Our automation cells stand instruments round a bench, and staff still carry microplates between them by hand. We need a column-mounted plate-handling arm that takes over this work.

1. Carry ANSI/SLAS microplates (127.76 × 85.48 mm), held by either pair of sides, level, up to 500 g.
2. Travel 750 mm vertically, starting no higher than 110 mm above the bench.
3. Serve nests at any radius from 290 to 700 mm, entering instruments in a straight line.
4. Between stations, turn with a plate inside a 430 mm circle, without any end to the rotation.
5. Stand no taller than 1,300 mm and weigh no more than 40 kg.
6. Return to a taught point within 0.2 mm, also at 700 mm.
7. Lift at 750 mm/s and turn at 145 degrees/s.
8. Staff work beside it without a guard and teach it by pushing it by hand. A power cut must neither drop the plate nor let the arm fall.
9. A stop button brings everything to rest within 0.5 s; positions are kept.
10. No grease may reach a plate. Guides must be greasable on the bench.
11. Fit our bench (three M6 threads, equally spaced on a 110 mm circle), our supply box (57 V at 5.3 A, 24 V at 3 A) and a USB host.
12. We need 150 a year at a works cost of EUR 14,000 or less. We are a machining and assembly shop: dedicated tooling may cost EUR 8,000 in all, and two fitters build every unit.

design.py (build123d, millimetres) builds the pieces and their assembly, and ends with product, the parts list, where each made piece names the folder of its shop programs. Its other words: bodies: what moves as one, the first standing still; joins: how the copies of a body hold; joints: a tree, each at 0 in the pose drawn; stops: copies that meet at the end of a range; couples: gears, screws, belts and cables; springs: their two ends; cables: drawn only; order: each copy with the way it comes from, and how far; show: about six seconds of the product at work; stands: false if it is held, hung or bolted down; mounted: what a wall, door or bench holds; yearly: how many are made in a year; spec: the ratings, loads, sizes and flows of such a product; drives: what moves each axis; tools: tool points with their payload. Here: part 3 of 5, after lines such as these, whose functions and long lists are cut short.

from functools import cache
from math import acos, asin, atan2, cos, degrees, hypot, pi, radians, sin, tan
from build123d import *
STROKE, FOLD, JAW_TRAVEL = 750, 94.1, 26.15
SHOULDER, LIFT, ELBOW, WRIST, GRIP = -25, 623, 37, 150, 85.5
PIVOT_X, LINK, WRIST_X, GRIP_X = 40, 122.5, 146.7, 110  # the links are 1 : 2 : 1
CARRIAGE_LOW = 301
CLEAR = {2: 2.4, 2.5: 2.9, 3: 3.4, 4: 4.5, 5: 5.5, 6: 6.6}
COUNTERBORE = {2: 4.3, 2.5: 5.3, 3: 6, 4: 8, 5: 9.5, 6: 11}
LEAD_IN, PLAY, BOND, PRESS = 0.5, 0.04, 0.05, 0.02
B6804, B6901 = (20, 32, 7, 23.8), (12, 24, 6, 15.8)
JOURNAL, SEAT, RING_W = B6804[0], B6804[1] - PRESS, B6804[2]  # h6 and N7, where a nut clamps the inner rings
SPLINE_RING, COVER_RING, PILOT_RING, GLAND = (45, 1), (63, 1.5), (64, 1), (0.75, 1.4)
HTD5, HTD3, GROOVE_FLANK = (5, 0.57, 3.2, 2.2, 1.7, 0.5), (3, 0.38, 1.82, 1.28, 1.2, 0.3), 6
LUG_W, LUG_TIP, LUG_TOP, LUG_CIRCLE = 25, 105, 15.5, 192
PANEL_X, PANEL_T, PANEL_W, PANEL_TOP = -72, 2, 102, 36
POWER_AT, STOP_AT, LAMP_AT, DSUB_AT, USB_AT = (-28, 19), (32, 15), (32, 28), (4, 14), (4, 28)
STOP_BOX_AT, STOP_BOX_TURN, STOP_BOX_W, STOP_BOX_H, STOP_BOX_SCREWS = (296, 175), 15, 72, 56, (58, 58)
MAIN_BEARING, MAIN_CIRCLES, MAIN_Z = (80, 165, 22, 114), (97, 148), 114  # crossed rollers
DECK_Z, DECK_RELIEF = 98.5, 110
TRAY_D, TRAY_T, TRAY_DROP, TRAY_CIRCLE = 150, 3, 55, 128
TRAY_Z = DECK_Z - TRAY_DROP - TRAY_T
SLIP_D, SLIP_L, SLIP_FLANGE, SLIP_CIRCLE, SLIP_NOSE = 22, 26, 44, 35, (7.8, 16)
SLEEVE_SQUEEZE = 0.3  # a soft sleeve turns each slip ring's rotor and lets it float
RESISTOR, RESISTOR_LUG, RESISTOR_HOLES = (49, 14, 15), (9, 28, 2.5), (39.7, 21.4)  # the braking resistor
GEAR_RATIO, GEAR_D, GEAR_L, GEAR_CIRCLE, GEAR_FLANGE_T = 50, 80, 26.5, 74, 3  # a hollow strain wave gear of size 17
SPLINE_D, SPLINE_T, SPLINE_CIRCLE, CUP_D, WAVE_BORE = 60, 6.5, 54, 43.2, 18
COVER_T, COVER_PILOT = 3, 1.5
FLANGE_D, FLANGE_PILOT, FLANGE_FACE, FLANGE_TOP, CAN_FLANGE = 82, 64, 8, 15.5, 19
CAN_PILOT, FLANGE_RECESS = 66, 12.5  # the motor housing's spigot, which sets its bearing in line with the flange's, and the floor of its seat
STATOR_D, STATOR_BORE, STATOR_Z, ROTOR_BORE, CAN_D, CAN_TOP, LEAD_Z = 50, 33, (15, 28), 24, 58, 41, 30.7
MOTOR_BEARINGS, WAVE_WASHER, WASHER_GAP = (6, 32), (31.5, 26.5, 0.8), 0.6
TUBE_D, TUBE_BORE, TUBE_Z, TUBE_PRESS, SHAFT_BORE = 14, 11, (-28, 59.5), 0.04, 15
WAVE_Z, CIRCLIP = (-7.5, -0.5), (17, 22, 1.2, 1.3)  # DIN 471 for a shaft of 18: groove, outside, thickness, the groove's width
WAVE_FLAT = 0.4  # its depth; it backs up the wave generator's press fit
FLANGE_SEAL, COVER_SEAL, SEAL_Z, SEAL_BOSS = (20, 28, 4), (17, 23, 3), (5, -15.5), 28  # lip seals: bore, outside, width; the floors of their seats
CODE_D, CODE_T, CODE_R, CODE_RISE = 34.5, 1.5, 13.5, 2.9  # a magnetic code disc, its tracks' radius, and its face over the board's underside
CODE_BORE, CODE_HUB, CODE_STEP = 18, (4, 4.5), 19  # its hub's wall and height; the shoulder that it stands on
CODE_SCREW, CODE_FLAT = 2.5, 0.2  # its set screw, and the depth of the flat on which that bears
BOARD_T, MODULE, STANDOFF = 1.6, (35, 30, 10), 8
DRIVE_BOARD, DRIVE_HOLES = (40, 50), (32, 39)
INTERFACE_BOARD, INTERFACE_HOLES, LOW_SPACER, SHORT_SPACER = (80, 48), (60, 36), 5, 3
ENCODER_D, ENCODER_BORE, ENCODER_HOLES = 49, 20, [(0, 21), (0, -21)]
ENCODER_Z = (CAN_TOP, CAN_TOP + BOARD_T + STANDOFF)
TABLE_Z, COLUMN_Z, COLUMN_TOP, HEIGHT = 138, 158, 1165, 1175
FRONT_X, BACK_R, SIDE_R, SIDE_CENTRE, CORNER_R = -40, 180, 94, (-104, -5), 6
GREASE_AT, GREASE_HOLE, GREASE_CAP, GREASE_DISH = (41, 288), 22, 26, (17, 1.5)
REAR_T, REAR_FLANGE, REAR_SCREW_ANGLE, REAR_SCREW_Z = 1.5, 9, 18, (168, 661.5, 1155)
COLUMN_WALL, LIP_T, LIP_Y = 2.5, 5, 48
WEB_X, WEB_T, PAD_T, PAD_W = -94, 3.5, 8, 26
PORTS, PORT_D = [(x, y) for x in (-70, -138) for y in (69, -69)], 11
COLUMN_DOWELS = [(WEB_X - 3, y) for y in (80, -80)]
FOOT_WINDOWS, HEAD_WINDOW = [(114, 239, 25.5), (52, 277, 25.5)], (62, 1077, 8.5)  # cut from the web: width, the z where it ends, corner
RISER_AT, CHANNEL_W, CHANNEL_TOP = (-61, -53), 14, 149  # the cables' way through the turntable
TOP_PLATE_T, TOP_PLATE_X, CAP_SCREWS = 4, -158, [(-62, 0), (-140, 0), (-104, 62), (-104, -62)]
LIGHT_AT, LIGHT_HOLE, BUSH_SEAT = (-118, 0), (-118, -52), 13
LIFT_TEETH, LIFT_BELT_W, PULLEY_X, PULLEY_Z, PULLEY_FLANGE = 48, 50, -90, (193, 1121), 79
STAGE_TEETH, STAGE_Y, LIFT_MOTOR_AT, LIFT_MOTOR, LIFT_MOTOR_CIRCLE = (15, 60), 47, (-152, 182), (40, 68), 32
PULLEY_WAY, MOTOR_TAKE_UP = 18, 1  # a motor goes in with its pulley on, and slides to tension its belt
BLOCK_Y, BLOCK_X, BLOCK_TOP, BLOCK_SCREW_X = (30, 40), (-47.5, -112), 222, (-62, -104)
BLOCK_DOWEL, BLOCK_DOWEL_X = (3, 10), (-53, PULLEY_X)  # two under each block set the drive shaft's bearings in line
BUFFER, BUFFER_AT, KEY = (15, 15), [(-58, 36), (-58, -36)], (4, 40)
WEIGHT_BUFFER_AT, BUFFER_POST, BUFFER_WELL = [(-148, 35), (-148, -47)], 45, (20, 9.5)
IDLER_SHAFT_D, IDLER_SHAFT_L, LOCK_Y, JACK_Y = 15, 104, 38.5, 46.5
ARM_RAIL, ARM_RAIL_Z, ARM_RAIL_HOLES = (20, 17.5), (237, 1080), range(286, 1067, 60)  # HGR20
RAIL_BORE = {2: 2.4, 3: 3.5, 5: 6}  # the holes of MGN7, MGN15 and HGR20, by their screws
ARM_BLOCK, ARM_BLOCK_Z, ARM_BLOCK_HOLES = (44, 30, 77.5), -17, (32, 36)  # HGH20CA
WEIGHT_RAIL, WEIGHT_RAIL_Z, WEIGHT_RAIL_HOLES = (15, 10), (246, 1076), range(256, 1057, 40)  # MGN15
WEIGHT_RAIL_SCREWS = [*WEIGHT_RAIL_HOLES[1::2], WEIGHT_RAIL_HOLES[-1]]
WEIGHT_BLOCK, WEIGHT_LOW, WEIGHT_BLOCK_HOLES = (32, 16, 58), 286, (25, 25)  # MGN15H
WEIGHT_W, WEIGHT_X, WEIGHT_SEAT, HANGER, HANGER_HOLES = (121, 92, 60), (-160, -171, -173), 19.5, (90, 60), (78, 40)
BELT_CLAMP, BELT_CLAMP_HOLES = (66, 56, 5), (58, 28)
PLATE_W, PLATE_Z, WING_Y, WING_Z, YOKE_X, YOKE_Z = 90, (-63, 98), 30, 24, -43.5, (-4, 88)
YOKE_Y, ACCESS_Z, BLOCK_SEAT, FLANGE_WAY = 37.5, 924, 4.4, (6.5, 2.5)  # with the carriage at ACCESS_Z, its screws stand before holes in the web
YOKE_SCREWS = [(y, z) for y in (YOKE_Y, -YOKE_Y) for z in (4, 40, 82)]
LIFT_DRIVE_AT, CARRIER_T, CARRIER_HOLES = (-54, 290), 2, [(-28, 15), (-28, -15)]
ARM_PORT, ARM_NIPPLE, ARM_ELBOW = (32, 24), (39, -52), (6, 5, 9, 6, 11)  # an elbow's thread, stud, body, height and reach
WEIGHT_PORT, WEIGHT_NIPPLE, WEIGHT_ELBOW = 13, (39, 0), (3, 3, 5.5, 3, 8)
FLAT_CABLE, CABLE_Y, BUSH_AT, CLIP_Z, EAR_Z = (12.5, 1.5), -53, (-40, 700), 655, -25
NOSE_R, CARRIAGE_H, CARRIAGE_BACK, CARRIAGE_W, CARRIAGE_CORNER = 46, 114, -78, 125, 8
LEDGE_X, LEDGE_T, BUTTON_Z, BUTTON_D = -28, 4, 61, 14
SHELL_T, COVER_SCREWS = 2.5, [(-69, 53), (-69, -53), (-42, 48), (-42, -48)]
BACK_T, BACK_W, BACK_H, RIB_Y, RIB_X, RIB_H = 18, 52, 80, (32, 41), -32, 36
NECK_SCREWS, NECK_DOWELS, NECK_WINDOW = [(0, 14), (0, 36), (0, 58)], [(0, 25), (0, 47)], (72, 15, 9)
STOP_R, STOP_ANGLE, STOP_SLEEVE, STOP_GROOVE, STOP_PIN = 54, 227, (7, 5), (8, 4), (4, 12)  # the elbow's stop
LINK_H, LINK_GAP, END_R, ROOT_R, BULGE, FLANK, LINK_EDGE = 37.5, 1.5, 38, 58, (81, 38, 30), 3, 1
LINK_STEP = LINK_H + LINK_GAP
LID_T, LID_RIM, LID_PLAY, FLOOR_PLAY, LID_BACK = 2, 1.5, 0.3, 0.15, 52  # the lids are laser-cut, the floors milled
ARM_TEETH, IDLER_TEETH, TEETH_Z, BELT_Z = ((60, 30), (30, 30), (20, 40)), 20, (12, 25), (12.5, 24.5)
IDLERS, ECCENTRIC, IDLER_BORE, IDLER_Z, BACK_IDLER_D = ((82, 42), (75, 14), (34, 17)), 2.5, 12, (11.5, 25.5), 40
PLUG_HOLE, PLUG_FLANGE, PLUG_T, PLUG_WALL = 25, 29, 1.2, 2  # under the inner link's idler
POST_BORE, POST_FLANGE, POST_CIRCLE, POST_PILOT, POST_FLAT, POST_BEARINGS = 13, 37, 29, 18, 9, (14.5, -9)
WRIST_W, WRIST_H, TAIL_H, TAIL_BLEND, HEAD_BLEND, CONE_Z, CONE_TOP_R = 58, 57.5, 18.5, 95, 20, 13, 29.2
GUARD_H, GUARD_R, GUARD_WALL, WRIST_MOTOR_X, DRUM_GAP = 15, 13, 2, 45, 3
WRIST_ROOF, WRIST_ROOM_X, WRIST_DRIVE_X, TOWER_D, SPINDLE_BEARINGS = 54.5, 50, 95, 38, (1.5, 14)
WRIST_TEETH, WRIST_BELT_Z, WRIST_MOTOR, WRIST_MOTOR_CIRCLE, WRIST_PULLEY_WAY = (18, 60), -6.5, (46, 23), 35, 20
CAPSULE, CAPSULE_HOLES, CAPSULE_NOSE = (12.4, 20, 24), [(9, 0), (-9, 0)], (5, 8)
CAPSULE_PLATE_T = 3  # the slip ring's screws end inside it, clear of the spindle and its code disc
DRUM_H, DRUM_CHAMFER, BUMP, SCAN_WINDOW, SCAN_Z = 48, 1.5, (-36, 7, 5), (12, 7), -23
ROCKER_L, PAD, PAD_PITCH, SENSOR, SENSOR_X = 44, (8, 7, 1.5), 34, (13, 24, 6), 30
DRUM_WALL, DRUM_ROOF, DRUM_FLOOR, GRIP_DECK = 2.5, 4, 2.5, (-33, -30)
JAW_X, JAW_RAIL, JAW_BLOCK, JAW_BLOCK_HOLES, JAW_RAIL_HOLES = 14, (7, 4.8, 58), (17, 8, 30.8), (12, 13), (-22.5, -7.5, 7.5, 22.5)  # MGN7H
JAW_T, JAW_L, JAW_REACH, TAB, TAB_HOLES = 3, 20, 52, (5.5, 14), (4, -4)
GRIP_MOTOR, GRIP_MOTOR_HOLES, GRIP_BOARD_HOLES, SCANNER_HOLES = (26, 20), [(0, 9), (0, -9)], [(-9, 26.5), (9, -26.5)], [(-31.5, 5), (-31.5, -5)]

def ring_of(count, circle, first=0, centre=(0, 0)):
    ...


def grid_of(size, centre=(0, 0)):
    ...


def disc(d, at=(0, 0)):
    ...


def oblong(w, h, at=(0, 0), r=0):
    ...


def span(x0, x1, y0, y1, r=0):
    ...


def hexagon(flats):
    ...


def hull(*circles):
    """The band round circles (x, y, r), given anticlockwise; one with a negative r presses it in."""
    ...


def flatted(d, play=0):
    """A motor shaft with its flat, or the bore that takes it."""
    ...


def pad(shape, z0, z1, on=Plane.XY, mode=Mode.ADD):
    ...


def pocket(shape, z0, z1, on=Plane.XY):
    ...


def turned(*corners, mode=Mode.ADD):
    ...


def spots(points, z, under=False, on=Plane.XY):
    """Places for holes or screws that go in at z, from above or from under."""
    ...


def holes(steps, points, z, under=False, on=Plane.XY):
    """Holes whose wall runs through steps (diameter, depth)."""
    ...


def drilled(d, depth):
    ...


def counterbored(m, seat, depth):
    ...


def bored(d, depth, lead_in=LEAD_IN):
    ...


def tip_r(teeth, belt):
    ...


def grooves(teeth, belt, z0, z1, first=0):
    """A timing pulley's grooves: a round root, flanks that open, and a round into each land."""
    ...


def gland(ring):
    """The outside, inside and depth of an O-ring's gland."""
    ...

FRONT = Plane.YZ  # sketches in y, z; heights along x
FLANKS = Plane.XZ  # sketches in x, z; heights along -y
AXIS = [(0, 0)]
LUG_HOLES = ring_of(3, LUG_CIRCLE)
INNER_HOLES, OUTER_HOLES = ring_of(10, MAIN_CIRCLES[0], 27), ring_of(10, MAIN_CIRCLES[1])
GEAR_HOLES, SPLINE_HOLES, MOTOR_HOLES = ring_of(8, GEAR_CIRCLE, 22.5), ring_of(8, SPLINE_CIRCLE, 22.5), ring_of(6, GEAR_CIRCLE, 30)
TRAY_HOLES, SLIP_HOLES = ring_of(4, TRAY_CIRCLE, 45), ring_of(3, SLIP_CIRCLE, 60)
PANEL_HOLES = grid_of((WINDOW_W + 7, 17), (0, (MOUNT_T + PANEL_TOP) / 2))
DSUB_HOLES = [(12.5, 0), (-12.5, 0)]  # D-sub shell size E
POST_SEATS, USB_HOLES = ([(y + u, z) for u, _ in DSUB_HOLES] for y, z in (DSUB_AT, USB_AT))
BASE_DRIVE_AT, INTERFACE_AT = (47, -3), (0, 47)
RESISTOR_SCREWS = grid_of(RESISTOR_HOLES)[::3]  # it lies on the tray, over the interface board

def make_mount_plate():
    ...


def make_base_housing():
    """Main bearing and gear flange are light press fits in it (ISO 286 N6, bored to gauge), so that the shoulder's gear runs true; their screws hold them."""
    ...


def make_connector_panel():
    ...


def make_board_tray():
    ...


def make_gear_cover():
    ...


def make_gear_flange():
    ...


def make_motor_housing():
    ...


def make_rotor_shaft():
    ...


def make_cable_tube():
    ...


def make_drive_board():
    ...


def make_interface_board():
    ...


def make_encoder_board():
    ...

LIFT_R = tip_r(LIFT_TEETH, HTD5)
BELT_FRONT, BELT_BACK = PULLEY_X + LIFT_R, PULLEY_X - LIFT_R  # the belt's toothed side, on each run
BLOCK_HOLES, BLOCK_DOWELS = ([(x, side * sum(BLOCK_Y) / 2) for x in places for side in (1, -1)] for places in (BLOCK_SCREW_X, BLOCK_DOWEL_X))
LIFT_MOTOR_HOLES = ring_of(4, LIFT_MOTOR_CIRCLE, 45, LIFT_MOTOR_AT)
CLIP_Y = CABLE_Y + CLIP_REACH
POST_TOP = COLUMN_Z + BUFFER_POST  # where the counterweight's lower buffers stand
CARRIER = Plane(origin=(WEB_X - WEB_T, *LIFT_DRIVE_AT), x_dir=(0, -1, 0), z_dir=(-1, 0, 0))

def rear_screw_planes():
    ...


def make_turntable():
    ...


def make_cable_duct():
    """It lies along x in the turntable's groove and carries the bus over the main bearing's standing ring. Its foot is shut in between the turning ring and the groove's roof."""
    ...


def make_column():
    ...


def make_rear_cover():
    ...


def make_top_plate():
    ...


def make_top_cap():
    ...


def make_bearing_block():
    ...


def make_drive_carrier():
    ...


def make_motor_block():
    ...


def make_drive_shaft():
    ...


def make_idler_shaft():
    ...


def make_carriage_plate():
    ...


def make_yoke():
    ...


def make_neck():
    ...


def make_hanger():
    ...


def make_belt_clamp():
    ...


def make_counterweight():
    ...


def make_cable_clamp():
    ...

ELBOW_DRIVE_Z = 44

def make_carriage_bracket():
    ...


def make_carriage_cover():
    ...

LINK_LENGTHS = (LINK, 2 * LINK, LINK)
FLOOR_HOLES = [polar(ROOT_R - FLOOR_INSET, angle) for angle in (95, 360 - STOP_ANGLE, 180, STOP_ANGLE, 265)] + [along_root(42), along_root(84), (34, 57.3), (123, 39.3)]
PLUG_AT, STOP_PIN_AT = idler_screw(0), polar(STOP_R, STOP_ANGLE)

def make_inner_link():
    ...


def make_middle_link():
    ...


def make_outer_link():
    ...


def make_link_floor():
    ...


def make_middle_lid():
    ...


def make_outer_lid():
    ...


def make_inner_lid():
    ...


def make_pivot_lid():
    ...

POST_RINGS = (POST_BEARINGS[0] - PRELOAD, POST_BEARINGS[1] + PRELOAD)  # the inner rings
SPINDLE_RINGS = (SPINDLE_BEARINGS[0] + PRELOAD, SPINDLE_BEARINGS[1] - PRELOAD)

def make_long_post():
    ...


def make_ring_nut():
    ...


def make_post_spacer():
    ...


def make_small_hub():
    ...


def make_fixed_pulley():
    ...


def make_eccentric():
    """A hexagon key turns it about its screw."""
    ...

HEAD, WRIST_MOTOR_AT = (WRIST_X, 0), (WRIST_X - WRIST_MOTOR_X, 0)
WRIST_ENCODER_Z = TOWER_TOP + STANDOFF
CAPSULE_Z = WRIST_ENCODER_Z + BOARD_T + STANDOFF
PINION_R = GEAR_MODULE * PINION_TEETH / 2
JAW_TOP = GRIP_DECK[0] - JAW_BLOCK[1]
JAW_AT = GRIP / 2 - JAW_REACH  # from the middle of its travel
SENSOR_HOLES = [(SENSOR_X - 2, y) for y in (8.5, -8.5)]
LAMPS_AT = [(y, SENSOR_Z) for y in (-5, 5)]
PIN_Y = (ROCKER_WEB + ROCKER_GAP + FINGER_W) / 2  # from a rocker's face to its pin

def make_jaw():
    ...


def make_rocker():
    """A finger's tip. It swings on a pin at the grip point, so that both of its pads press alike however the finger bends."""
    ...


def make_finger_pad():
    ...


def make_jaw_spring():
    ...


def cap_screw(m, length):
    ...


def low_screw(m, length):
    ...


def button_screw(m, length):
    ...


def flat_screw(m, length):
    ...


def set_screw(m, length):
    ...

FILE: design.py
@cache
def sleeve(outside, bore, z0, z1):
    """A bearing ring, dowel, washer, spacer, magnet ring or shaft."""
    with BuildPart() as part:
        turned((bore, z0), (outside, z0), (outside, z1), (bore, z1))
    return part.part


@cache
def lathed(*corners):
    with BuildPart() as part:
        turned(*corners)
    return part.part


def dowel(d, length):
    return lathed((0, 0), (d, 0, d / 10), (d, length, d / 10), (0, length))


def bearing_rings(size):
    bore, outside, width, inner = size
    return (lathed((bore, 0, 0.3), (inner, 0), (inner, width), (bore, width, 0.3)),
            lathed((inner + 0.5, 0), (outside, 0, 0.3), (outside, width, 0.3), (inner + 0.5, width)))


@cache
def standoff(m, length, stud, flats):
    with BuildPart() as part:
        pad(hexagon(flats), 0, length)
        pad(disc(m), -stud, 0)
        holes(drilled(m, min(stud + 1.5, length - 1)), AXIS, length)
    return part.part


def main_bearing_rings():
    bore, outside, width, split = MAIN_BEARING
    with BuildPart() as inner:
        pad(disc(split) - disc(bore), 0, width)
        holes(counterbored(5, 5.4, width), INNER_HOLES, 0, under=True)
    with BuildPart() as outer:
        pad(disc(outside) - disc(split + 1), 0, width)
        holes(drilled(5, 12), OUTER_HOLES, 0, under=True)
    return inner.part, outer.part


@cache
def strain_wave_parts():
    """Flexspline, circular spline, wave generator, and the crossed roller rings of the elbow's unit."""
    flange = GEAR_FLANGE_T - GEAR_L
    with BuildPart() as flexspline:
        turned((SPLINE_D, -GEAR_L), (GEAR_D, -GEAR_L), (GEAR_D, flange), (SPLINE_D, flange), (SPLINE_D, flange - 1), (CUP_D, flange - 1), (CUP_D, -0.5),
               (CUP_D - 1, -0.5), (CUP_D - 1, flange - 1.5), (SPLINE_D, flange - 1.5))
        holes(drilled(CLEAR[3], GEAR_FLANGE_T), GEAR_HOLES, flange)
    with BuildPart() as spline:
        pad(disc(SPLINE_D) - disc(CUP_D + 0.2), -SPLINE_T, 0)
        holes(drilled(3, SPLINE_T), SPLINE_HOLES, 0)
    with BuildPart() as wave:
        pad(disc(CUP_D - 1.2) - (disc(WAVE_BORE) - span(WAVE_BORE / 2 - WAVE_FLAT, WAVE_BORE, -WAVE_BORE, WAVE_BORE)), *WAVE_Z)
    with BuildPart() as outer:
        pad(disc(GEAR_D) - disc(FLANGE_PILOT), flange, -SPLINE_T - 1)
        holes(drilled(3, 9), GEAR_HOLES, flange, under=True)
    return flexspline.part, spline.part, wave.part, outer.part, sleeve(FLANGE_PILOT - 0.4, CUP_D + 3, flange + 1, -SPLINE_T)


@cache
def lip_seal(bore, outside, width):
    """Its back stands on z = 0, and its open side faces the grease. Lip and rim are drawn free."""
    return lathed((bore + 1.2, 0), (outside + 0.1, 0, 0.3), (outside + 0.1, width), (outside - 1.6, width), (outside - 1.6, 1), (bore + 2.6, 1),
                  (bore + 1.4, width - 0.3), (bore + 0.6, width - 0.3), (bore - 0.3, width - 0.9), (bore + 1.2, 0.9))


@cache
def o_ring(bore, cord):
    with BuildPart() as ring:
        Torus((bore + cord) / 2, cord / 2)
    return ring.part


def braking_resistor():
    (length, width, high), (lug, across, thick) = RESISTOR, RESISTOR_LUG
    with BuildPart() as resistor:
        pad(oblong(width, high, (0, high / 2)) - [oblong(2, 1, (side * width / 2, z)) for side in (1, -1) for z in (6, 9, 12)], -length / 2, length / 2, FRONT)
        for side in (1, -1):
            pad(span(side * length / 2, side * (length / 2 - lug), 0, side * across / 2), 0, thick)
        holes(drilled(3.2, thick), RESISTOR_SCREWS, thick)
    return resistor.part


def circlip():
    groove, outside, thick, _ = CIRCLIP
    with BuildPart() as clip:
        pad(disc(outside) - [disc(groove), span(0, outside, -1, 1)], WAVE_Z[0] - thick, WAVE_Z[0])
    return clip.part


@cache
def code_disc(bore):
    """Its coded face looks down; a set screw in its hub holds it on a flat."""
    wall, high = CODE_HUB
    with BuildPart() as part:
        turned((bore, 0, 0.2), (CODE_D, 0), (CODE_D, CODE_T), (bore + 2 * wall, CODE_T), (bore + 2 * wall, CODE_T + high), (bore, CODE_T + high))
        holes(drilled(CODE_SCREW, wall + 1), [(0, CODE_T + high / 2)], bore / 2 + wall, on=FRONT)
    return part.part


def slip_ring_stator(d, length, flange, bolts, m, way):
    with BuildPart() as part:
        pad(disc(d), 0, -length)
        pad(disc(flange), 0, way * 1.5)
        holes(drilled(CLEAR[m], 1.5), bolts, 0, under=way > 0)
    return part.part


def box(size, z0, at=(0, 0), r=0):
    with BuildPart() as part:
        pad(oblong(*size[:2], at, r), z0, z0 + size[2])
    return part.part


def motor_case(d, length, bolts, m, shaft, pilot):
    """Its face at z = 0, its body above."""
    with BuildPart() as case:
        turned((shaft + 0.1, -1.5), (pilot, -1.5), (pilot, 0), (d, 0, 0.3), (d, length, 0.8), (0, length), (0, length - 3), (shaft + 0.1, length - 3))
        holes(drilled(m, 4), bolts, 0, under=True)
    return case.part


def motor_shaft(d, inner, end):
    """It runs along z from its inner end; the outer end has a flat."""
    with BuildPart() as shaft:
        pad(flatted(d), inner, end)
        pad(disc(d), inner, 0)
    return shaft.part


def anchor_pin():
    return lathed((0, 0), (2, 0, 0.2), (2, 6.6), (1, 6.6), (1, 7.4), (2, 7.4), (2, 10, 0.2), (0, 10))


def timing_pulley(teeth, belt, half, bore, flange=0, hub=None, sides=(1, -1)):
    tip = 2 * tip_r(teeth, belt)
    with BuildPart() as pulley:
        pad(disc(tip), -half, half)
        grooves(teeth, belt, -half, half)
        for side in sides if flange else ():
            pad(disc(flange), side * half, side * (half + belt[4] * 0.7))
        for d, z0, z1 in hub or ():
            pad(disc(d), z0, z1)
        pocket(bore, -2 * half - 10, 2 * half + 10)
    return pulley.part


def stage_pulley():
    d = B6901[0]
    with BuildPart() as pulley:
        add(timing_pulley(STAGE_TEETH[1], HTD3, 3.5, disc(d + PLAY), hub=[(15.5, BLOCK_Y[0] + 7 - STAGE_Y, 0), (22, 0, 8.5)]))
        holes(drilled(3, 6), [(0, 6)], 11, on=FRONT)
    return pulley.part


def belt_loop(circles, belt, z0, z1):
    with BuildPart() as loop:
        pad(hull(*((x, y, r + belt[4]) for x, y, r in circles)) - hull(*circles), z0, z1)
    return loop.part


def belt_name(circles, belt, width):
    length = hull(*((x, y, r + belt[1]) for x, y, r in circles)).wire().length
    return f"timing belt HTD {round(length / belt[0]) * belt[0]}-{belt[0]}M-{width}"


IDLER_R = (tip_r(IDLER_TEETH, HTD5), -BACK_IDLER_D / 2 - HTD5[4], tip_r(IDLER_TEETH, HTD5))  # the middle link's runs on its belt's back
ARM_BELTS = [[(0, 0, tip_r(a, HTD5)), (LINK_LENGTHS[k], 0, tip_r(b, HTD5)), (*IDLERS[k], IDLER_R[k])] for k, (a, b) in enumerate(ARM_TEETH)]
LIFT_BELT = [(PULLEY_X, z, LIFT_R) for z in PULLEY_Z]
STAGE_BELT = [(*LIFT_MOTOR_AT, tip_r(STAGE_TEETH[0], HTD3)), (PULLEY_X, PULLEY_Z[0], tip_r(STAGE_TEETH[1], HTD3))]
WRIST_BELT = [(*WRIST_MOTOR_AT, tip_r(WRIST_TEETH[0], HTD3)), (*HEAD, tip_r(WRIST_TEETH[1], HTD3))]

def rail_section(size, play=0):
    """A profile rail across its length, with a ball groove in each flank; it stands on y = 0."""
    (w, h), groove = size[:2], size[0] / 10
    return span(-w / 2 - play, w / 2 + play, -play, h + play) - [disc(2 * (groove - play), (side * w / 2, 0.7 * h)) for side in (1, -1)]


ALONG_RAIL = Plane(origin=(0, 0, 0), x_dir=(0, 1, 0), z_dir=(1, 0, 0))  # rails lie along x and stand on z = 0


def guide_rail(size, ends, bolts, m, seat):
    with BuildPart() as rail:
        pad(rail_section(size), *ends, ALONG_RAIL)
        holes(drilled(COUNTERBORE[m], size[1] - seat) + [(RAIL_BORE[m], size[1] - seat), (RAIL_BORE[m], size[1])], [(x, 0) for x in bolts], size[1])
    return rail.part


def guide_block(size, rail, bolts, m, depth):
    w, h, length = size
    with BuildPart() as block:
        pad(span(-w / 2, w / 2, 0.18 * h, h) - rail_section(rail, 0.03), -length / 2, length / 2, ALONG_RAIL)
        holes(drilled(m, depth), grid_of(bolts[::-1]), h)
    return block.part


def arm_block():
    with BuildPart() as block:
        add(guide_block(ARM_BLOCK, ARM_RAIL, ARM_BLOCK_HOLES, 5, 6))
        holes(drilled(6, 5.5), [ARM_PORT], ARM_BLOCK[0] / 2, on=FLANKS)
    return block.part


def weight_block():
    with BuildPart() as block:
        add(guide_block(WEIGHT_BLOCK, WEIGHT_RAIL, WEIGHT_BLOCK_HOLES, 3, 4))
        holes(drilled(3, 3.5), [(0, WEIGHT_PORT)], WEIGHT_BLOCK[2] / 2, on=ALONG_RAIL)
    return block.part


@cache
def grease_elbow(m, stud, d, high, reach):
    """Its stud points down, its mouth along x."""
    with BuildPart() as elbow:
        turned((0, -stud), (m, -stud), (m, 0), (d, 0), (d, high + d / 2, 0.5), (0, high + d / 2))
        pad(disc(0.85 * d, (0, high)), 0, reach, FRONT)
    return elbow.part


def grease_nipple(m, stud, collar, ball, high):
    return lathed((0, -stud), (m, -stud), (m, 0), (collar, 0), (collar, 0.4 * high), (0.7 * ball, 0.5 * high), (ball, 0.75 * high), (0.7 * ball, high), (0, high))


def flanged_socket(flange, front, back, mouth, bolt):
    """Its flange's front is z = 0."""
    with BuildPart() as socket:
        pad(oblong(31, 12.5, r=2), -flange, 0)
        pad(oblong(*front[:2], r=2), 0, front[2])
        pad(oblong(*back[:2], r=1), -back[2], -flange)
        pocket(oblong(*mouth[:2], r=1), front[2] - mouth[2], front[2])
        holes(drilled(bolt, flange), DSUB_HOLES, 0)
    return socket.part


def jack_post():
    with BuildPart() as part:
        pad(hexagon(4.75), 0, 5)
        pad(disc(3), -5, 0)
        holes(drilled(2.85, 4), AXIS, 5)  # 4-40 UNC, for the plug's screws
    return part.part


def round_socket(d, length):
    """Flange behind the panel, threaded nose through it."""
    return lathed((0, -length), (d - 2, -length), (d - 2, -2), (d + 3, -2), (d + 3, 0), (d, 0), (d, 11), (d - 3, 11), (d - 3, 4), (0, 4))


def round_plug(d, length):
    return lathed((d, 5), (d + 3, 5, 0.5), (d + 3, 0.45 * length, 0.5), (d, 0.45 * length), (d, 0.8 * length), (0.6 * d, length), (0, length), (0, 11), (d, 11))


def snap_in(flange, thick, hole, wall, length, barb, bore=0):
    """A cap, lamp, bush or button that snaps into a hole; its flange lies on z = 0."""
    return lathed((bore, thick), (flange, thick, thick / 2), (flange, 0), (hole, 0), (hole, -wall), (hole + 2 * barb, -wall), (hole - 0.4, -wall - min(0.7, length - wall)),
                  *([(hole - 0.4, -length)] if length > wall + 0.7 else []), (bore, -length))


def grease_cap():
    (dish, deep), thick = GREASE_DISH, 1.2
    with BuildPart() as cap:
        add(snap_in(GREASE_CAP, thick, GREASE_HOLE - 0.1, COLUMN_WALL, COLUMN_WALL + 0.7, 0.35))
        holes(bored(dish, deep), AXIS, thick)
    return cap.part


def cable_bush(wall):
    return snap_in(BUSH_SEAT + 2.5, 1, BUSH_SEAT - 0.1, wall, wall + 0.7, 0.35, BUSH_SEAT - 3)


def stop_box_parts():
    """Base, lid, the button's collar, and the button."""
    top = STOP_BOX_H
    with BuildPart() as lid:
        pad(oblong(STOP_BOX_W, STOP_BOX_W, r=6), 30, top)
        fillet(lid.edges().group_by(Axis.Z)[-1], 2)
        holes(drilled(7, 3), grid_of(STOP_BOX_SCREWS), top)
    with BuildPart() as base:
        pad(oblong(STOP_BOX_W, STOP_BOX_W, r=6), 0, 30)
        pad(disc(16, (0, 15)), -STOP_BOX_W / 2 - 16, -STOP_BOX_W / 2, FRONT)
    return (base.part, lid.part, lathed((0, top), (29, top), (29, top + 10, 1), (0, top + 10)),
            lathed((0, top + 10), (22, top + 10), (22, top + 18), (40, top + 20), (40, top + 27), (32, top + 31), (0, top + 33)))


def stop_box_screw():
    with BuildPart() as screw:
        turned((0, 0), (6.4, 0), (6.4, 2.4, 0.6), (0, 2.4))
        pocket(oblong(3.6, 0.8) + oblong(0.8, 3.6), 1, 2.4)
    return screw.part


def plate_sensor():
    with BuildPart() as sensor:
        pad(oblong(*SENSOR[:2], (SENSOR_X, 0), 1), -DRUM_H - SENSOR[2], -DRUM_H)
        holes(drilled(CLEAR[2], SENSOR[2]), SENSOR_HOLES, -DRUM_H)
        holes(drilled(3.1, 2), LAMPS_AT, SENSOR_X + SENSOR[0] / 2, on=FRONT)
    return sensor.part


def barcode_reader():
    with BuildPart() as reader:
        pad(span(-37.5, -20.5, -8, 8, 1), GRIP_DECK[1], GRIP_DECK[1] + 11)
        holes(drilled(2, 4), SCANNER_HOLES, GRIP_DECK[1], under=True)
    return reader.part


# Where each body stands

COLUMN = Rot(0, 0, SHOULDER)
SLIDE = COLUMN * Pos(0, 0, CARRIAGE_LOW + LIFT)
WEIGHT = COLUMN * Pos(0, 0, WEIGHT_LOW + STROKE - LIFT)
CARRIAGE = SLIDE * Pos(PIVOT_X, 0)
LINKS = [CARRIAGE * Pos(0, 0, -LINK_STEP) * Rot(0, 0, -ELBOW)]
LINKS.append(LINKS[0] * Pos(LINK, 0, -LINK_STEP) * Rot(0, 0, 2 * ELBOW))
LINKS.append(LINKS[1] * Pos(2 * LINK, 0, -LINK_STEP) * Rot(0, 0, -2 * ELBOW))
POSTS = [link * Pos(length, 0) for link, length in zip(LINKS, LINK_LENGTHS)]
PIVOT_TURNS = (2, -2, 1)  # of each hub on its post, for a degree of the elbow's fold
HUBS = [post * Rot(0, 0, turn * ELBOW) for post, turn in zip(POSTS, PIVOT_TURNS)]
HOUSING = HUBS[2] * Pos(0, 0, -LINK_GAP - TAIL_H)
TOWER = HOUSING * Pos(*HEAD)
SPINDLE = TOWER * Rot(0, 0, WRIST)
GRIPPER = SPINDLE * Pos(0, 0, -GUARD_H - DRUM_GAP)
HALVES = [GRIPPER, GRIPPER * Rot(0, 0, 180)]
JAWS = [half * Pos(0, JAW_AT) for half in HALVES]

FLIP = Rot(180, 0, 0)
STATORS = [Pos(0, 0, MAIN_Z + MAIN_BEARING[2] - COVER_T - GEAR_L) * FLIP, CARRIAGE]  # shoulder, elbow
OUTPUTS = [COLUMN * STATORS[0], CARRIAGE * Rot(0, 0, -ELBOW)]
PANEL = Plane(origin=(PANEL_X, 0, 0), x_dir=(0, -1, 0), z_dir=(-1, 0, 0)).location
TRAY = Pos(0, 0, TRAY_Z)
INTERFACE, BRAKE = TRAY * Pos(*INTERFACE_AT) * FLIP, TRAY * Pos(*INTERFACE_AT, TRAY_T)
DRIVES = [TRAY * Pos(*BASE_DRIVE_AT) * FLIP, COLUMN * CARRIER.location * Pos(0, 0, CARRIER_T),
          CARRIAGE * FRONT.location * Pos(0, ELBOW_DRIVE_Z, CARRIAGE_BACK + BACK_T) * Rot(0, 0, 90), HOUSING * Pos(WRIST_DRIVE_X, 0, WRIST_ROOF) * FLIP * Rot(0, 0, -90)]
ENCODERS = [stator * Pos(0, 0, z) for stator in STATORS for z in ENCODER_Z] + [TOWER * Pos(0, 0, WRIST_ENCODER_Z)]


def across(x, z, y=0):
    """A place in the column whose z runs along the column's y."""
    return COLUMN * Pos(x, y, z) * Rot(-90, 0, 0)


def on_panel(at, z=0):
    return PANEL * Pos(-at[0], at[1], z)


def on(frame, points, z, under=False, plane=Plane.XY):
    return [frame * place for place in spots(points, z, under, plane)]


ARM_GUIDE = Plane(origin=(WEB_X, 0, 0), x_dir=(0, 0, 1), z_dir=(1, 0, 0)).location
WEIGHT_GUIDE = Plane(origin=(WEB_X - PAD_T, 0, 0), x_dir=(0, 0, 1), z_dir=(-1, 0, 0)).location
JAW_GUIDE = Pos(JAW_X, 0, GRIP_DECK[0]) * Rot(0, 0, 90) * FLIP
CLAMPS = [frame * FRONT.location * Pos(CLIP_Y, z, x) for frame, z, x in ((COLUMN, CLIP_Z, WEB_X), (SLIDE, EAR_Z, BELT_FRONT))]
HANGER_FACE = WEB_X - PAD_T - WEIGHT_BLOCK[1]
ARM_FITTINGS = [SLIDE * Plane(origin=(WEB_X + ARM_PORT[1], ARM_BLOCK[0] / 2, ARM_BLOCK_Z + ARM_PORT[0]), x_dir=(0, 0, -1), z_dir=(0, 1, 0)).location,
                SLIDE * Plane(origin=(WEB_X + ARM_BLOCK[1], *ARM_NIPPLE), x_dir=(0, 0, 1), z_dir=(-1, 0, 0)).location]
WEIGHT_FITTINGS = [WEIGHT * Pos(WEB_X - PAD_T - WEIGHT_PORT, 0, WEIGHT_BLOCK[2] / 2) * Rot(0, 0, 90),
                   WEIGHT * Plane(origin=(HANGER_FACE, *WEIGHT_NIPPLE), x_dir=(0, 0, 1), z_dir=(1, 0, 0)).location]
CODE_DISCS = [frame * Pos(0, 0, z + CODE_RISE) for frames in zip(STATORS, OUTPUTS) for frame, z in zip(frames, ENCODER_Z)] + [SPINDLE * Pos(0, 0, WRIST_ENCODER_Z + CODE_RISE)]
CODE_BORES = (CODE_BORE, TUBE_D + PLAY) * 2 + (CODE_BORE,)
CAPSULE_END = CAPSULE_Z + CAPSULE_PLATE_T - CAPSULE[1]
ROCKERS = [frame * Pos(way * GRIP_X, JAW_REACH + PAD[2] + PIN_Y) for frame, way in zip(JAWS, (1, -1))]
PINION = GRIPPER * Pos(0, 0, JAW_TOP) * Rot(0, 0, degrees(JAW_AT / PINION_R))
GRIP_BOARD = GRIPPER * Pos(0, 0, GRIP_DECK[1] + LOW_SPACER)
STOP_BOX = Pos(*STOP_BOX_AT) * Rot(0, 0, STOP_BOX_TURN)

if __name__ == "__main__":
    inner_6804, outer_6804 = bearing_rings(B6804)
    inner_6901, outer_6901 = bearing_rings(B6901)
    main_inner, main_outer = main_bearing_rings()
    flexspline, circular_spline, wave_generator, roller_outer, roller_inner = strain_wave_parts()
    stop_base, stop_lid, stop_collar, stop_button = stop_box_parts()
    gear_cover, gear_flange, motor_housing, rotor_shaft, cable_tube = make_gear_cover(), make_gear_flange(), make_motor_housing(), make_rotor_shaft(), make_cable_tube()
    drive_board, encoder_board, cable_clamp, pivot_lid = make_drive_board(), make_encoder_board(), make_cable_clamp(), make_pivot_lid()
    long_post, post_spacer, ring_nut, small_hub, eccentric = make_long_post(), make_post_spacer(), make_ring_nut(), make_small_hub(), make_eccentric()
    jaw, rocker, finger_pad, jaw_spring = make_jaw(), make_rocker(), make_finger_pad(), make_jaw_spring()
    servo_module, pulley_bore = box((*MODULE[:2], MODULE[2] - BOND), 0), flatted(5, BOND)
    arm_idler = timing_pulley(IDLER_TEETH, HTD5, (TEETH_Z[1] - TEETH_Z[0]) / 2, disc(16.1))
    jaw_rail, jaw_block = guide_rail(JAW_RAIL, (-JAW_RAIL[2] / 2, JAW_RAIL[2] / 2), JAW_RAIL_HOLES, 2, 2.5), guide_block(JAW_BLOCK, JAW_RAIL, JAW_BLOCK_HOLES, 2, 2.5)
    keyed_bore = disc(B6901[0] + PLAY) + span(0, B6901[0] / 2 + 1.8, -KEY[0] / 2, KEY[0] / 2)
    buffer = lathed((0, -6), (4, -6), (4, 0), (BUFFER[0], 0), (BUFFER[0], BUFFER[1], 1), (0, BUFFER[1]))
    motor_bearings = [stator * Pos(0, 0, z) for stator in STATORS for z in MOTOR_BEARINGS]
    inner_places, outer_places = (motor_bearings + [post * Pos(0, 0, z) for post in POSTS for z in pivot] + [TOWER * Pos(0, 0, z) for z in wrist]
                                  for pivot, wrist in ((POST_RINGS, SPINDLE_RINGS), (POST_BEARINGS, SPINDLE_BEARINGS)))
    shim_places = [post * Pos(0, 0, POST_RINGS[1] + RING_W) for post in POSTS] + [SPINDLE * Pos(0, 0, SPINDLE_RINGS[0] + RING_W)]
    buffer_places = [place for points, foot in ((BUFFER_AT, BLOCK_TOP), (WEIGHT_BUFFER_AT, POST_TOP)) for place in on(COLUMN, points, foot) + on(COLUMN, points, COLUMN_TOP, True)]
    foot_bearings = [across(PULLEY_X, PULLEY_Z[0], y) for y in (-BLOCK_Y[0] - 7, BLOCK_Y[0] + 1)]
    idler_places = [link * Pos(*at) for link, at in zip(LINKS, IDLERS)]
    top_lid_z = LINK_H - LID_T

    assembly = Compound(children=[
        Pos() * make_mount_plate(),  # Mount plate-1
        Pos() * make_base_housing(),  # Base housing-1
        *[place * sleeve(10, 5.3, 0, 1) for place in spots(LUG_HOLES, LUG_TOP)],  # Lug washer
        *[place * button_screw(5, 16) for place in spots(LUG_HOLES, LUG_TOP + 1)],  # Lug screw
        Pos() * make_connector_panel(),  # Connector panel-1
        *[place * button_screw(3, 6) for place in spots(PANEL_HOLES, PANEL_X - PANEL_T, True, FRONT)],  # Panel screw
        on_panel(POWER_AT) * round_socket(16, 12),  # Power socket-1
        on_panel(POWER_AT) * sleeve(19, 16, PANEL_T, PANEL_T + 2.5),  # Power socket nut-1
        on_panel(POWER_AT) * round_plug(16, 62),  # Power plug-1
        on_panel(STOP_AT) * round_socket(8, 10),  # Stop socket-1
        on_panel(STOP_AT) * sleeve(11, 8, PANEL_T, PANEL_T + 2.5),  # Stop socket nut-1
        on_panel(STOP_AT) * round_plug(8, 38),  # Stop plug-1
        on_panel(DSUB_AT, PANEL_T + 1) * flanged_socket(1, (16.4, 8, 6), (19, 10, 10), (14.5, 6, 3), 3.2),  # Signal socket-1
        *[on_panel(at, PANEL_T + 1) * jack_post() for at in POST_SEATS],  # Jack post
        on_panel(USB_AT) * flanged_socket(3, (12, 11, 2), (14, 12, 16), (8.5, 7.8, 9), 3),  # USB socket-1
        *[place * button_screw(3, 5) for place in spots(USB_HOLES, PANEL_X - PANEL_T, True, FRONT)],  # Socket screw
        on_panel(LAMP_AT, PANEL_T) * snap_in(6.5, 1.5, 4.9, PANEL_T, 10, 0.35),  # Stop lamp-1
        STOP_BOX * stop_base,  # Stop box-1
        STOP_BOX * stop_lid,  # Stop box lid-1
        *[place * stop_box_screw() for place in on(STOP_BOX, grid_of(STOP_BOX_SCREWS), STOP_BOX_H - 3)],  # Stop box screw
        STOP_BOX * stop_collar,  # Stop collar-1
        STOP_BOX * stop_button,  # Stop button-1
        *[place * standoff(4, TRAY_DROP, 8, 7) for place in spots(TRAY_HOLES, DECK_Z, True)],  # Tray pillar
        TRAY * make_board_tray(),  # Board tray-1
        *[place * cap_screw(4, 10) for place in spots(TRAY_HOLES, TRAY_Z, True)],  # Tray screw
        TRAY * slip_ring_stator(SLIP_D, SLIP_L, SLIP_FLANGE, SLIP_HOLES, 3, -1),  # Shoulder slip ring-1
        TRAY * sleeve(SLIP_NOSE[0], 0, 0.1, SLIP_NOSE[1]),  # Shoulder slip ring rotor-1
        TRAY * sleeve(TUBE_BORE + SLEEVE_SQUEEZE, SLIP_NOSE[0] - SLEEVE_SQUEEZE, SLIP_NOSE[1] / 2, SLIP_NOSE[1]),  # Shoulder drive sleeve-1
        *[place * button_screw(3, 5) for place in on(TRAY, SLIP_HOLES, -1.5, True)],  # Slip ring screw
        BRAKE * braking_resistor(),  # Braking resistor-1
        *[place * cap_screw(3, 6) for place in on(BRAKE, RESISTOR_SCREWS, RESISTOR_LUG[2])],  # Resistor screw
        INTERFACE * Pos(0, 0, LOW_SPACER) * make_interface_board(),  # Interface board-1
        *[place * sleeve(5, 2.7, 0, LOW_SPACER) for place in on(INTERFACE, grid_of(INTERFACE_HOLES), 0) + on(GRIPPER, GRIP_BOARD_HOLES, GRIP_DECK[1])],  # Low spacer
        *[place * cap_screw(2.5, 10) for place in on(INTERFACE, grid_of(INTERFACE_HOLES), LOW_SPACER + BOARD_T) + on(GRIP_BOARD, GRIP_BOARD_HOLES, BOARD_T)],  # Board screw
        *[drive * servo_module for drive in DRIVES],  # Servo module
        *[drive * Pos(0, 0, MODULE[2]) * drive_board for drive in DRIVES],  # Drive board
        *[place * sleeve(5, 2.7, 0, MODULE[2]) for drive in DRIVES[::2] for place in on(drive, grid_of(DRIVE_HOLES), 0)],  # Drive spacer
        *[place * cap_screw(2.5, 16) for drive in DRIVES[::2] for place in on(drive, grid_of(DRIVE_HOLES), MODULE[2] + BOARD_T)],  # Drive screw
        *[place * cap_screw(2.5, 6) for place in on(DRIVES[1], grid_of(DRIVE_HOLES), MODULE[2] + BOARD_T)],  # Lift drive screw
        *[place * sleeve(5, 2.7, 0, SHORT_SPACER) for place in on(DRIVES[3], grid_of(DRIVE_HOLES), MODULE[2] - SHORT_SPACER)],  # Short spacer
        *[place * cap_screw(2.5, 10) for place in on(DRIVES[3], grid_of(DRIVE_HOLES), MODULE[2] + BOARD_T)],  # Wrist drive screw

        COLUMN * Pos(0, 0, MAIN_Z) * main_inner,  # Main bearing inner ring-1
        Pos(0, 0, MAIN_Z) * main_outer,  # Main bearing outer ring-1
        *[place * cap_screw(5, 25) for place in spots(OUTER_HOLES, DECK_Z, True) + on(COLUMN, INNER_HOLES, MAIN_Z + 5.4, True)],  # Bearing screw
        OUTPUTS[0] * flexspline,  # Shoulder flexspline-1
        STATORS[0] * circular_spline,  # Shoulder circular spline-1
        STATORS[0] * wave_generator,  # Shoulder wave generator-1
        *[place * cap_screw(3, 12) for place in on(OUTPUTS[0], GEAR_HOLES, GEAR_FLANGE_T - GEAR_L)],  # Shoulder gear screw
        OUTPUTS[1] * flexspline,  # Elbow flexspline-1
        STATORS[1] * circular_spline,  # Elbow circular spline-1
        STATORS[1] * wave_generator,  # Elbow wave generator-1
        OUTPUTS[1] * roller_outer,  # Elbow bearing outer ring-1
        STATORS[1] * roller_inner,  # Elbow bearing inner ring-1
        *[place * cap_screw(3, 20) for place in on(LINKS[0], GEAR_HOLES, 3.2, True)],  # Elbow gear screw
        *[output * gear_cover for output in OUTPUTS],  # Gear cover
        *[output * cable_tube for output in OUTPUTS],  # Cable tube
        *[output * Pos(0, 0, SEAL_Z[1]) * lip_seal(*COVER_SEAL) for output in OUTPUTS],  # Cover seal
        *[output * Pos(0, 0, -GEAR_L - gland(COVER_RING)[2] / 2) * o_ring(*COVER_RING) for output in OUTPUTS],  # Cover O-ring
        *[stator * gear_flange for stator in STATORS],  # Gear flange
        *[stator * Pos(0, 0, SEAL_Z[0]) * FLIP * lip_seal(*FLANGE_SEAL) for stator in STATORS],  # Flange seal
        *[stator * Pos(0, 0, gland(SPLINE_RING)[2] / 2) * o_ring(*SPLINE_RING) for stator in STATORS],  # Spline O-ring
        Pos(0, 0, DECK_Z + gland(PILOT_RING)[2] / 2) * o_ring(*PILOT_RING),  # Pilot O-ring-1
        *[place * cap_screw(3, 14) for stator in STATORS for place in on(stator, SPLINE_HOLES, FLANGE_RECESS - 3.5)],  # Spline screw
        *[stator * rotor_shaft for stator in STATORS],  # Rotor shaft
        *[stator * circlip() for stator in STATORS],  # Circlip
        *[stator * sleeve(STATOR_BORE - 1, ROTOR_BORE, STATOR_Z[0] + 2, STATOR_Z[1] - 1) for stator in STATORS],  # Motor rotor
        *[stator * sleeve(STATOR_D, STATOR_BORE, *STATOR_Z) for stator in STATORS],  # Motor stator
        *[stator * motor_housing for stator in STATORS],  # Motor housing
        *[stator * Pos(0, 0, MOTOR_BEARINGS[1] + RING_W) * sleeve(*WAVE_WASHER[:2], 0, WAVE_WASHER[2]) for stator in STATORS],  # Wave washer
        *[place * cap_screw(4, 25) for stator in STATORS for place in on(stator, MOTOR_HOLES, CAN_FLANGE)],  # Motor screw
        *[place * inner_6804 for place in inner_places],  # Bearing inner ring
        *[place * outer_6804 for place in outer_places],  # Bearing outer ring
        *[place * encoder_board for place in ENCODERS],  # Encoder board
        *[place * code_disc(CODE_BORES[0]) for place in CODE_DISCS[::2]],  # Shaft magnet
        *[place * code_disc(CODE_BORES[1]) for place in CODE_DISCS[1::2]],  # Tube magnet
        *[place * FRONT.location * Pos(0, CODE_T + CODE_HUB[1] / 2, (bore - PLAY) / 2 - CODE_FLAT + 4) * set_screw(CODE_SCREW, 4) for place, bore in zip(CODE_DISCS, CODE_BORES)],  # Disc screw
        *[place * standoff(2.5, STANDOFF, 5, 4.5) for board in ENCODERS[::2] for place in on(board, ENCODER_HOLES, BOARD_T)],  # Encoder pillar
        *[place * cap_screw(2.5, 6) for place in [p for board in ENCODERS[1::2] for p in on(board, ENCODER_HOLES, BOARD_T)] + on(TOWER, ENCODER_HOLES, CAPSULE_Z + CAPSULE_PLATE_T)],  # Encoder screw

        COLUMN * make_turntable(),  # Turntable-1
        COLUMN * Rot(0, 0, degrees(atan2(*RISER_AT[::-1]))) * make_cable_duct(),  # Cable duct-1
        COLUMN * make_column(),  # Column-1
        *[place * dowel(4, 16) for place in on(COLUMN, COLUMN_DOWELS, COLUMN_Z - 8) + on(SLIDE, NECK_DOWELS, YOKE_X - 5, plane=FRONT)],  # Dowel
        *[place * cap_screw(6, 25) for place in on(COLUMN, PORTS, TABLE_Z + 8, True)],  # Column screw
        COLUMN * make_rear_cover(),  # Rear cover-1
        *[place * cap_screw(3, 6) for plane in rear_screw_planes() for place in on(COLUMN, [(0, z) for z in REAR_SCREW_Z], BACK_R, plane=plane)],  # Rear cover screw
        COLUMN * FRONT.location * Pos(*GREASE_AT, FRONT_X) * grease_cap(),  # Grease cap-1
        COLUMN * Pos(0, 0, COLUMN_TOP) * make_top_plate(),  # Top plate-1
        *[place * button_screw(6, 16) for place in on(COLUMN, PORTS, COLUMN_TOP + TOP_PLATE_T)],  # Top plate screw
        COLUMN * box((12, 80, 2.5), COLUMN_TOP + TOP_PLATE_T, LIGHT_AT),  # Status light-1
        COLUMN * Pos(*LIGHT_HOLE, COLUMN_TOP) * FLIP * cable_bush(TOP_PLATE_T),  # Light bush-1
        COLUMN * Pos(0, 0, COLUMN_TOP) * make_top_cap(),  # Top cap-1
        *[place * flat_screw(3, 10) for place in on(COLUMN, CAP_SCREWS, HEIGHT)],  # Cap screw

        COLUMN * make_bearing_block(),  # Bearing block-1
        COLUMN * make_motor_block(),  # Motor block-1
        COLUMN * CARRIER.location * make_drive_carrier(),  # Drive carrier-1
        *[place * cap_screw(3, 6) for place in on(COLUMN, CARRIER_HOLES, CARRIER_T, plane=CARRIER)],  # Carrier screw
        *[place * cap_screw(5, 20) for place in on(COLUMN, BLOCK_HOLES, TABLE_Z + 8, True)],  # Block screw
        *[place * dowel(*BLOCK_DOWEL) for place in on(COLUMN, BLOCK_DOWELS, COLUMN_Z - BLOCK_DOWEL[1] / 2)],  # Block dowel
        *[place * inner_6901 for place in foot_bearings],  # Foot bearing inner ring
        *[place * outer_6901 for place in foot_bearings],  # Foot bearing outer ring
        across(PULLEY_X, PULLEY_Z[0]) * make_drive_shaft(),  # Drive shaft-1
        across(PULLEY_X, PULLEY_Z[0]) * FRONT.location * box((KEY[0], KEY[1], KEY[0]), B6901[0] / 2 - 2.5, r=KEY[0] / 2 - 0.01),  # Key-1
        across(PULLEY_X, PULLEY_Z[0]) * timing_pulley(LIFT_TEETH, HTD5, LIFT_BELT_W / 2 + 1.5, keyed_bore, PULLEY_FLANGE, [(15.5, -BLOCK_Y[0] - 1, BLOCK_Y[0] + 1)]),  # Drive pulley-1
        across(PULLEY_X, PULLEY_Z[0], STAGE_Y) * stage_pulley(),  # Stage pulley-1
        across(PULLEY_X, PULLEY_Z[0], STAGE_Y) * FRONT.location * Pos(0, 6, B6901[0] / 2 + 4) * set_screw(3, 5),  # Set screw-1
        across(*LIFT_MOTOR_AT, BLOCK_Y[0]) * FLIP * motor_case(*LIFT_MOTOR, ring_of(4, LIFT_MOTOR_CIRCLE, 45), 3, 5, 12),  # Lift motor-1
        across(*LIFT_MOTOR_AT, BLOCK_Y[0]) * motor_shaft(5, 3.1 - LIFT_MOTOR[1], 21),  # Lift motor shaft-1

        *[place * cap_screw(3, 8) for place in on(COLUMN, LIFT_MOTOR_HOLES, -sum(BLOCK_Y) / 2, True, FLANKS)],  # Lift motor screw
        across(*LIFT_MOTOR_AT, STAGE_Y) * timing_pulley(STAGE_TEETH[0], HTD3, 3.5, pulley_bore, PULLEY_WAY - 1),  # Motor pulley-1
        COLUMN * FLANKS.location * belt_loop(STAGE_BELT, HTD3, -STAGE_Y - 3, -STAGE_Y + 3),  # Stage belt-1
        across(PULLEY_X, PULLEY_Z[1]) * make_idler_shaft(),  # Idler shaft-1
        across(PULLEY_X, PULLEY_Z[1]) * sleeve(22, IDLER_SHAFT_D, 0.5 - HEAD_WINDOW[0] / 2, HEAD_WINDOW[0] / 2 - 0.5),  # Top pulley sleeve-1
        across(PULLEY_X, PULLEY_Z[1]) * timing_pulley(LIFT_TEETH, HTD5, LIFT_BELT_W / 2 + 1.5, disc(22.1), PULLEY_FLANGE),  # Top pulley-1
        *[place * sleeve(15, 5.3, 0, 2) for place in on(COLUMN, [(y, PULLEY_Z[1]) for y in (LOCK_Y, -LOCK_Y)], WEB_X - WEB_T, True, FRONT)],  # Lock washer
        *[place * cap_screw(5, 14) for place in on(COLUMN, [(y, PULLEY_Z[1]) for y in (LOCK_Y, -LOCK_Y)], WEB_X - WEB_T - 2, True, FRONT)],  # Lock screw
        *[place * low_screw(4, 50) for place in on(COLUMN, [(PULLEY_X, y) for y in (JACK_Y, -JACK_Y)], COLUMN_TOP + TOP_PLATE_T)],  # Jack screw
        COLUMN * FLANKS.location * belt_loop(LIFT_BELT, HTD5, -LIFT_BELT_W / 2, LIFT_BELT_W / 2),  # Lift belt-1
        *[place * buffer for place in buffer_places],  # Buffer
        COLUMN * Pos(*WEIGHT_BUFFER_AT[1], COLUMN_Z) * standoff(4, BUFFER_POST, 8, 7),  # Buffer post-1
        COLUMN * ARM_GUIDE * guide_rail(ARM_RAIL, ARM_RAIL_Z, ARM_RAIL_HOLES, 5, 9),  # Arm rail-1
        *[place * cap_screw(5, 16) for place in on(COLUMN * ARM_GUIDE, [(z, 0) for z in ARM_RAIL_HOLES], 9)],  # Arm rail screw
        SLIDE * ARM_GUIDE * Pos(ARM_BLOCK_Z, 0) * arm_block(),  # Arm block-1
        COLUMN * WEIGHT_GUIDE * guide_rail(WEIGHT_RAIL, WEIGHT_RAIL_Z, WEIGHT_RAIL_HOLES, 3, 5.5),  # Weight rail-1
        *[place * cap_screw(3, 10) for place in on(COLUMN * WEIGHT_GUIDE, [(z, 0) for z in WEIGHT_RAIL_SCREWS], 5.5)],  # Weight rail screw
        WEIGHT * WEIGHT_GUIDE * weight_block(),  # Weight block-1
        WEIGHT * make_hanger(),  # Hanger-1
        *[place * cap_screw(3, 8) for place in on(WEIGHT * WEIGHT_GUIDE, grid_of(WEIGHT_BLOCK_HOLES), WEIGHT_BLOCK[1] + BLOCK_SEAT)],  # Hanger screw
        *[place * grease_elbow(*WEIGHT_ELBOW) for place in WEIGHT_FITTINGS],  # Small elbow
        on(WEIGHT, [WEIGHT_NIPPLE], BELT_BACK, True, FRONT)[0] * grease_nipple(3, 3, 5.5, 4.5, 5),  # Small nipple-1
        WEIGHT * make_belt_clamp(),  # Belt clamp-1
        *[place * flat_screw(3, 10) for place in on(WEIGHT, grid_of(BELT_CLAMP_HOLES), BELT_BACK - BELT_CLAMP[2], True, FRONT)],  # Belt clamp screw
        WEIGHT * make_counterweight(),  # Counterweight-1
        *[place * cap_screw(5, 25) for place in on(WEIGHT, grid_of(HANGER_HOLES), BELT_BACK - WEIGHT_SEAT, True, FRONT)],  # Weight screw
        *[place * cable_clamp for place in CLAMPS],  # Cable clamp
        *[place * Pos(0, 0, -WEB_T) * FLIP * cap_screw(3, 8) for place in CLAMPS],  # Clamp screw
        COLUMN * FRONT.location * Pos(*BUSH_AT, WEB_X) * cable_bush(WEB_T),  # Loop bush-1

        SLIDE * make_carriage_plate(),  # Carriage plate-1
        *[place * cap_screw(5, 10) for place in on(SLIDE, grid_of(ARM_BLOCK_HOLES, (0, ARM_BLOCK_Z)), WEB_X + ARM_BLOCK[1] + BLOCK_SEAT, plane=FRONT)],  # Arm block screw
        SLIDE * FRONT.location * Pos(*ARM_NIPPLE, BELT_FRONT) * grease_nipple(6, 5, 8, 6.5, 8),  # Grease nipple-1
        *[place * grease_elbow(*ARM_ELBOW) for place in ARM_FITTINGS],  # Grease elbow
        SLIDE * make_yoke(),  # Yoke-1
        *[place * cap_screw(5, 14) for place in on(SLIDE, YOKE_SCREWS, WEB_X + ARM_BLOCK[1] + 5.5, True, FRONT)],  # Yoke screw
        SLIDE * make_neck(),  # Neck-1
        CARRIAGE * make_carriage_bracket(),  # Carriage bracket-1
        *[place * cap_screw(5, 25) for place in on(CARRIAGE, NECK_SCREWS, CARRIAGE_BACK + BACK_T - 5, plane=FRONT)],  # Neck screw
        CARRIAGE * make_fixed_pulley(),  # Fixed pulley-1
        CARRIAGE * make_carriage_cover(),  # Carriage cover-1
        *[place * sleeve(4, 3, -6, 0) for place in on(CARRIAGE, COVER_SCREWS, FLANGE_FACE, True)],  # Insert
        *[place * cap_screw(3, 10) for place in on(CARRIAGE, COVER_SCREWS, 3.2, True)],  # Cover screw
        CARRIAGE * FRONT.location * Pos(0, BUTTON_Z, NOSE_R - 1.2) * snap_in(BUTTON_D, 1.2, 12, SHELL_T - 1.2 + 0.55, 16, 0.4),  # Teach button-1

        LINKS[0] * make_inner_link(),  # Inner link-1
        LINKS[0] * Pos(*STOP_PIN_AT, LINK_H + STOP_SLEEVE[1] - STOP_PIN[1]) * dowel(*STOP_PIN),  # Stop pin-1
        LINKS[0] * Pos(*STOP_PIN_AT, LINK_H) * sleeve(STOP_SLEEVE[0], STOP_PIN[0], 0, STOP_SLEEVE[1]),  # Stop sleeve-1
        LINKS[0] * make_link_floor(),  # Link floor-1
        *[place * cap_screw(2.5, 8) for place in on(LINKS[0], FLOOR_HOLES, 2.7, True)],  # Floor screw
        LINKS[0] * Pos(*PLUG_AT, PLUG_T) * FLIP * snap_in(PLUG_FLANGE, PLUG_T, PLUG_HOLE - 0.1, PLUG_WALL, PLUG_WALL + 0.7, 0.35),  # Idler plug-1
        LINKS[0] * Pos(0, 0, top_lid_z) * make_inner_lid(),  # Inner lid-1
        LINKS[1] * make_middle_link(),  # Middle link-1
        LINKS[1] * make_middle_lid(),  # Middle lid-1
        LINKS[2] * make_outer_link(),  # Outer link-1
        LINKS[2] * make_outer_lid(),  # Outer lid-1
        *[post * Pos(0, 0, top_lid_z) * pivot_lid for post in POSTS[1:]],  # Pivot lid
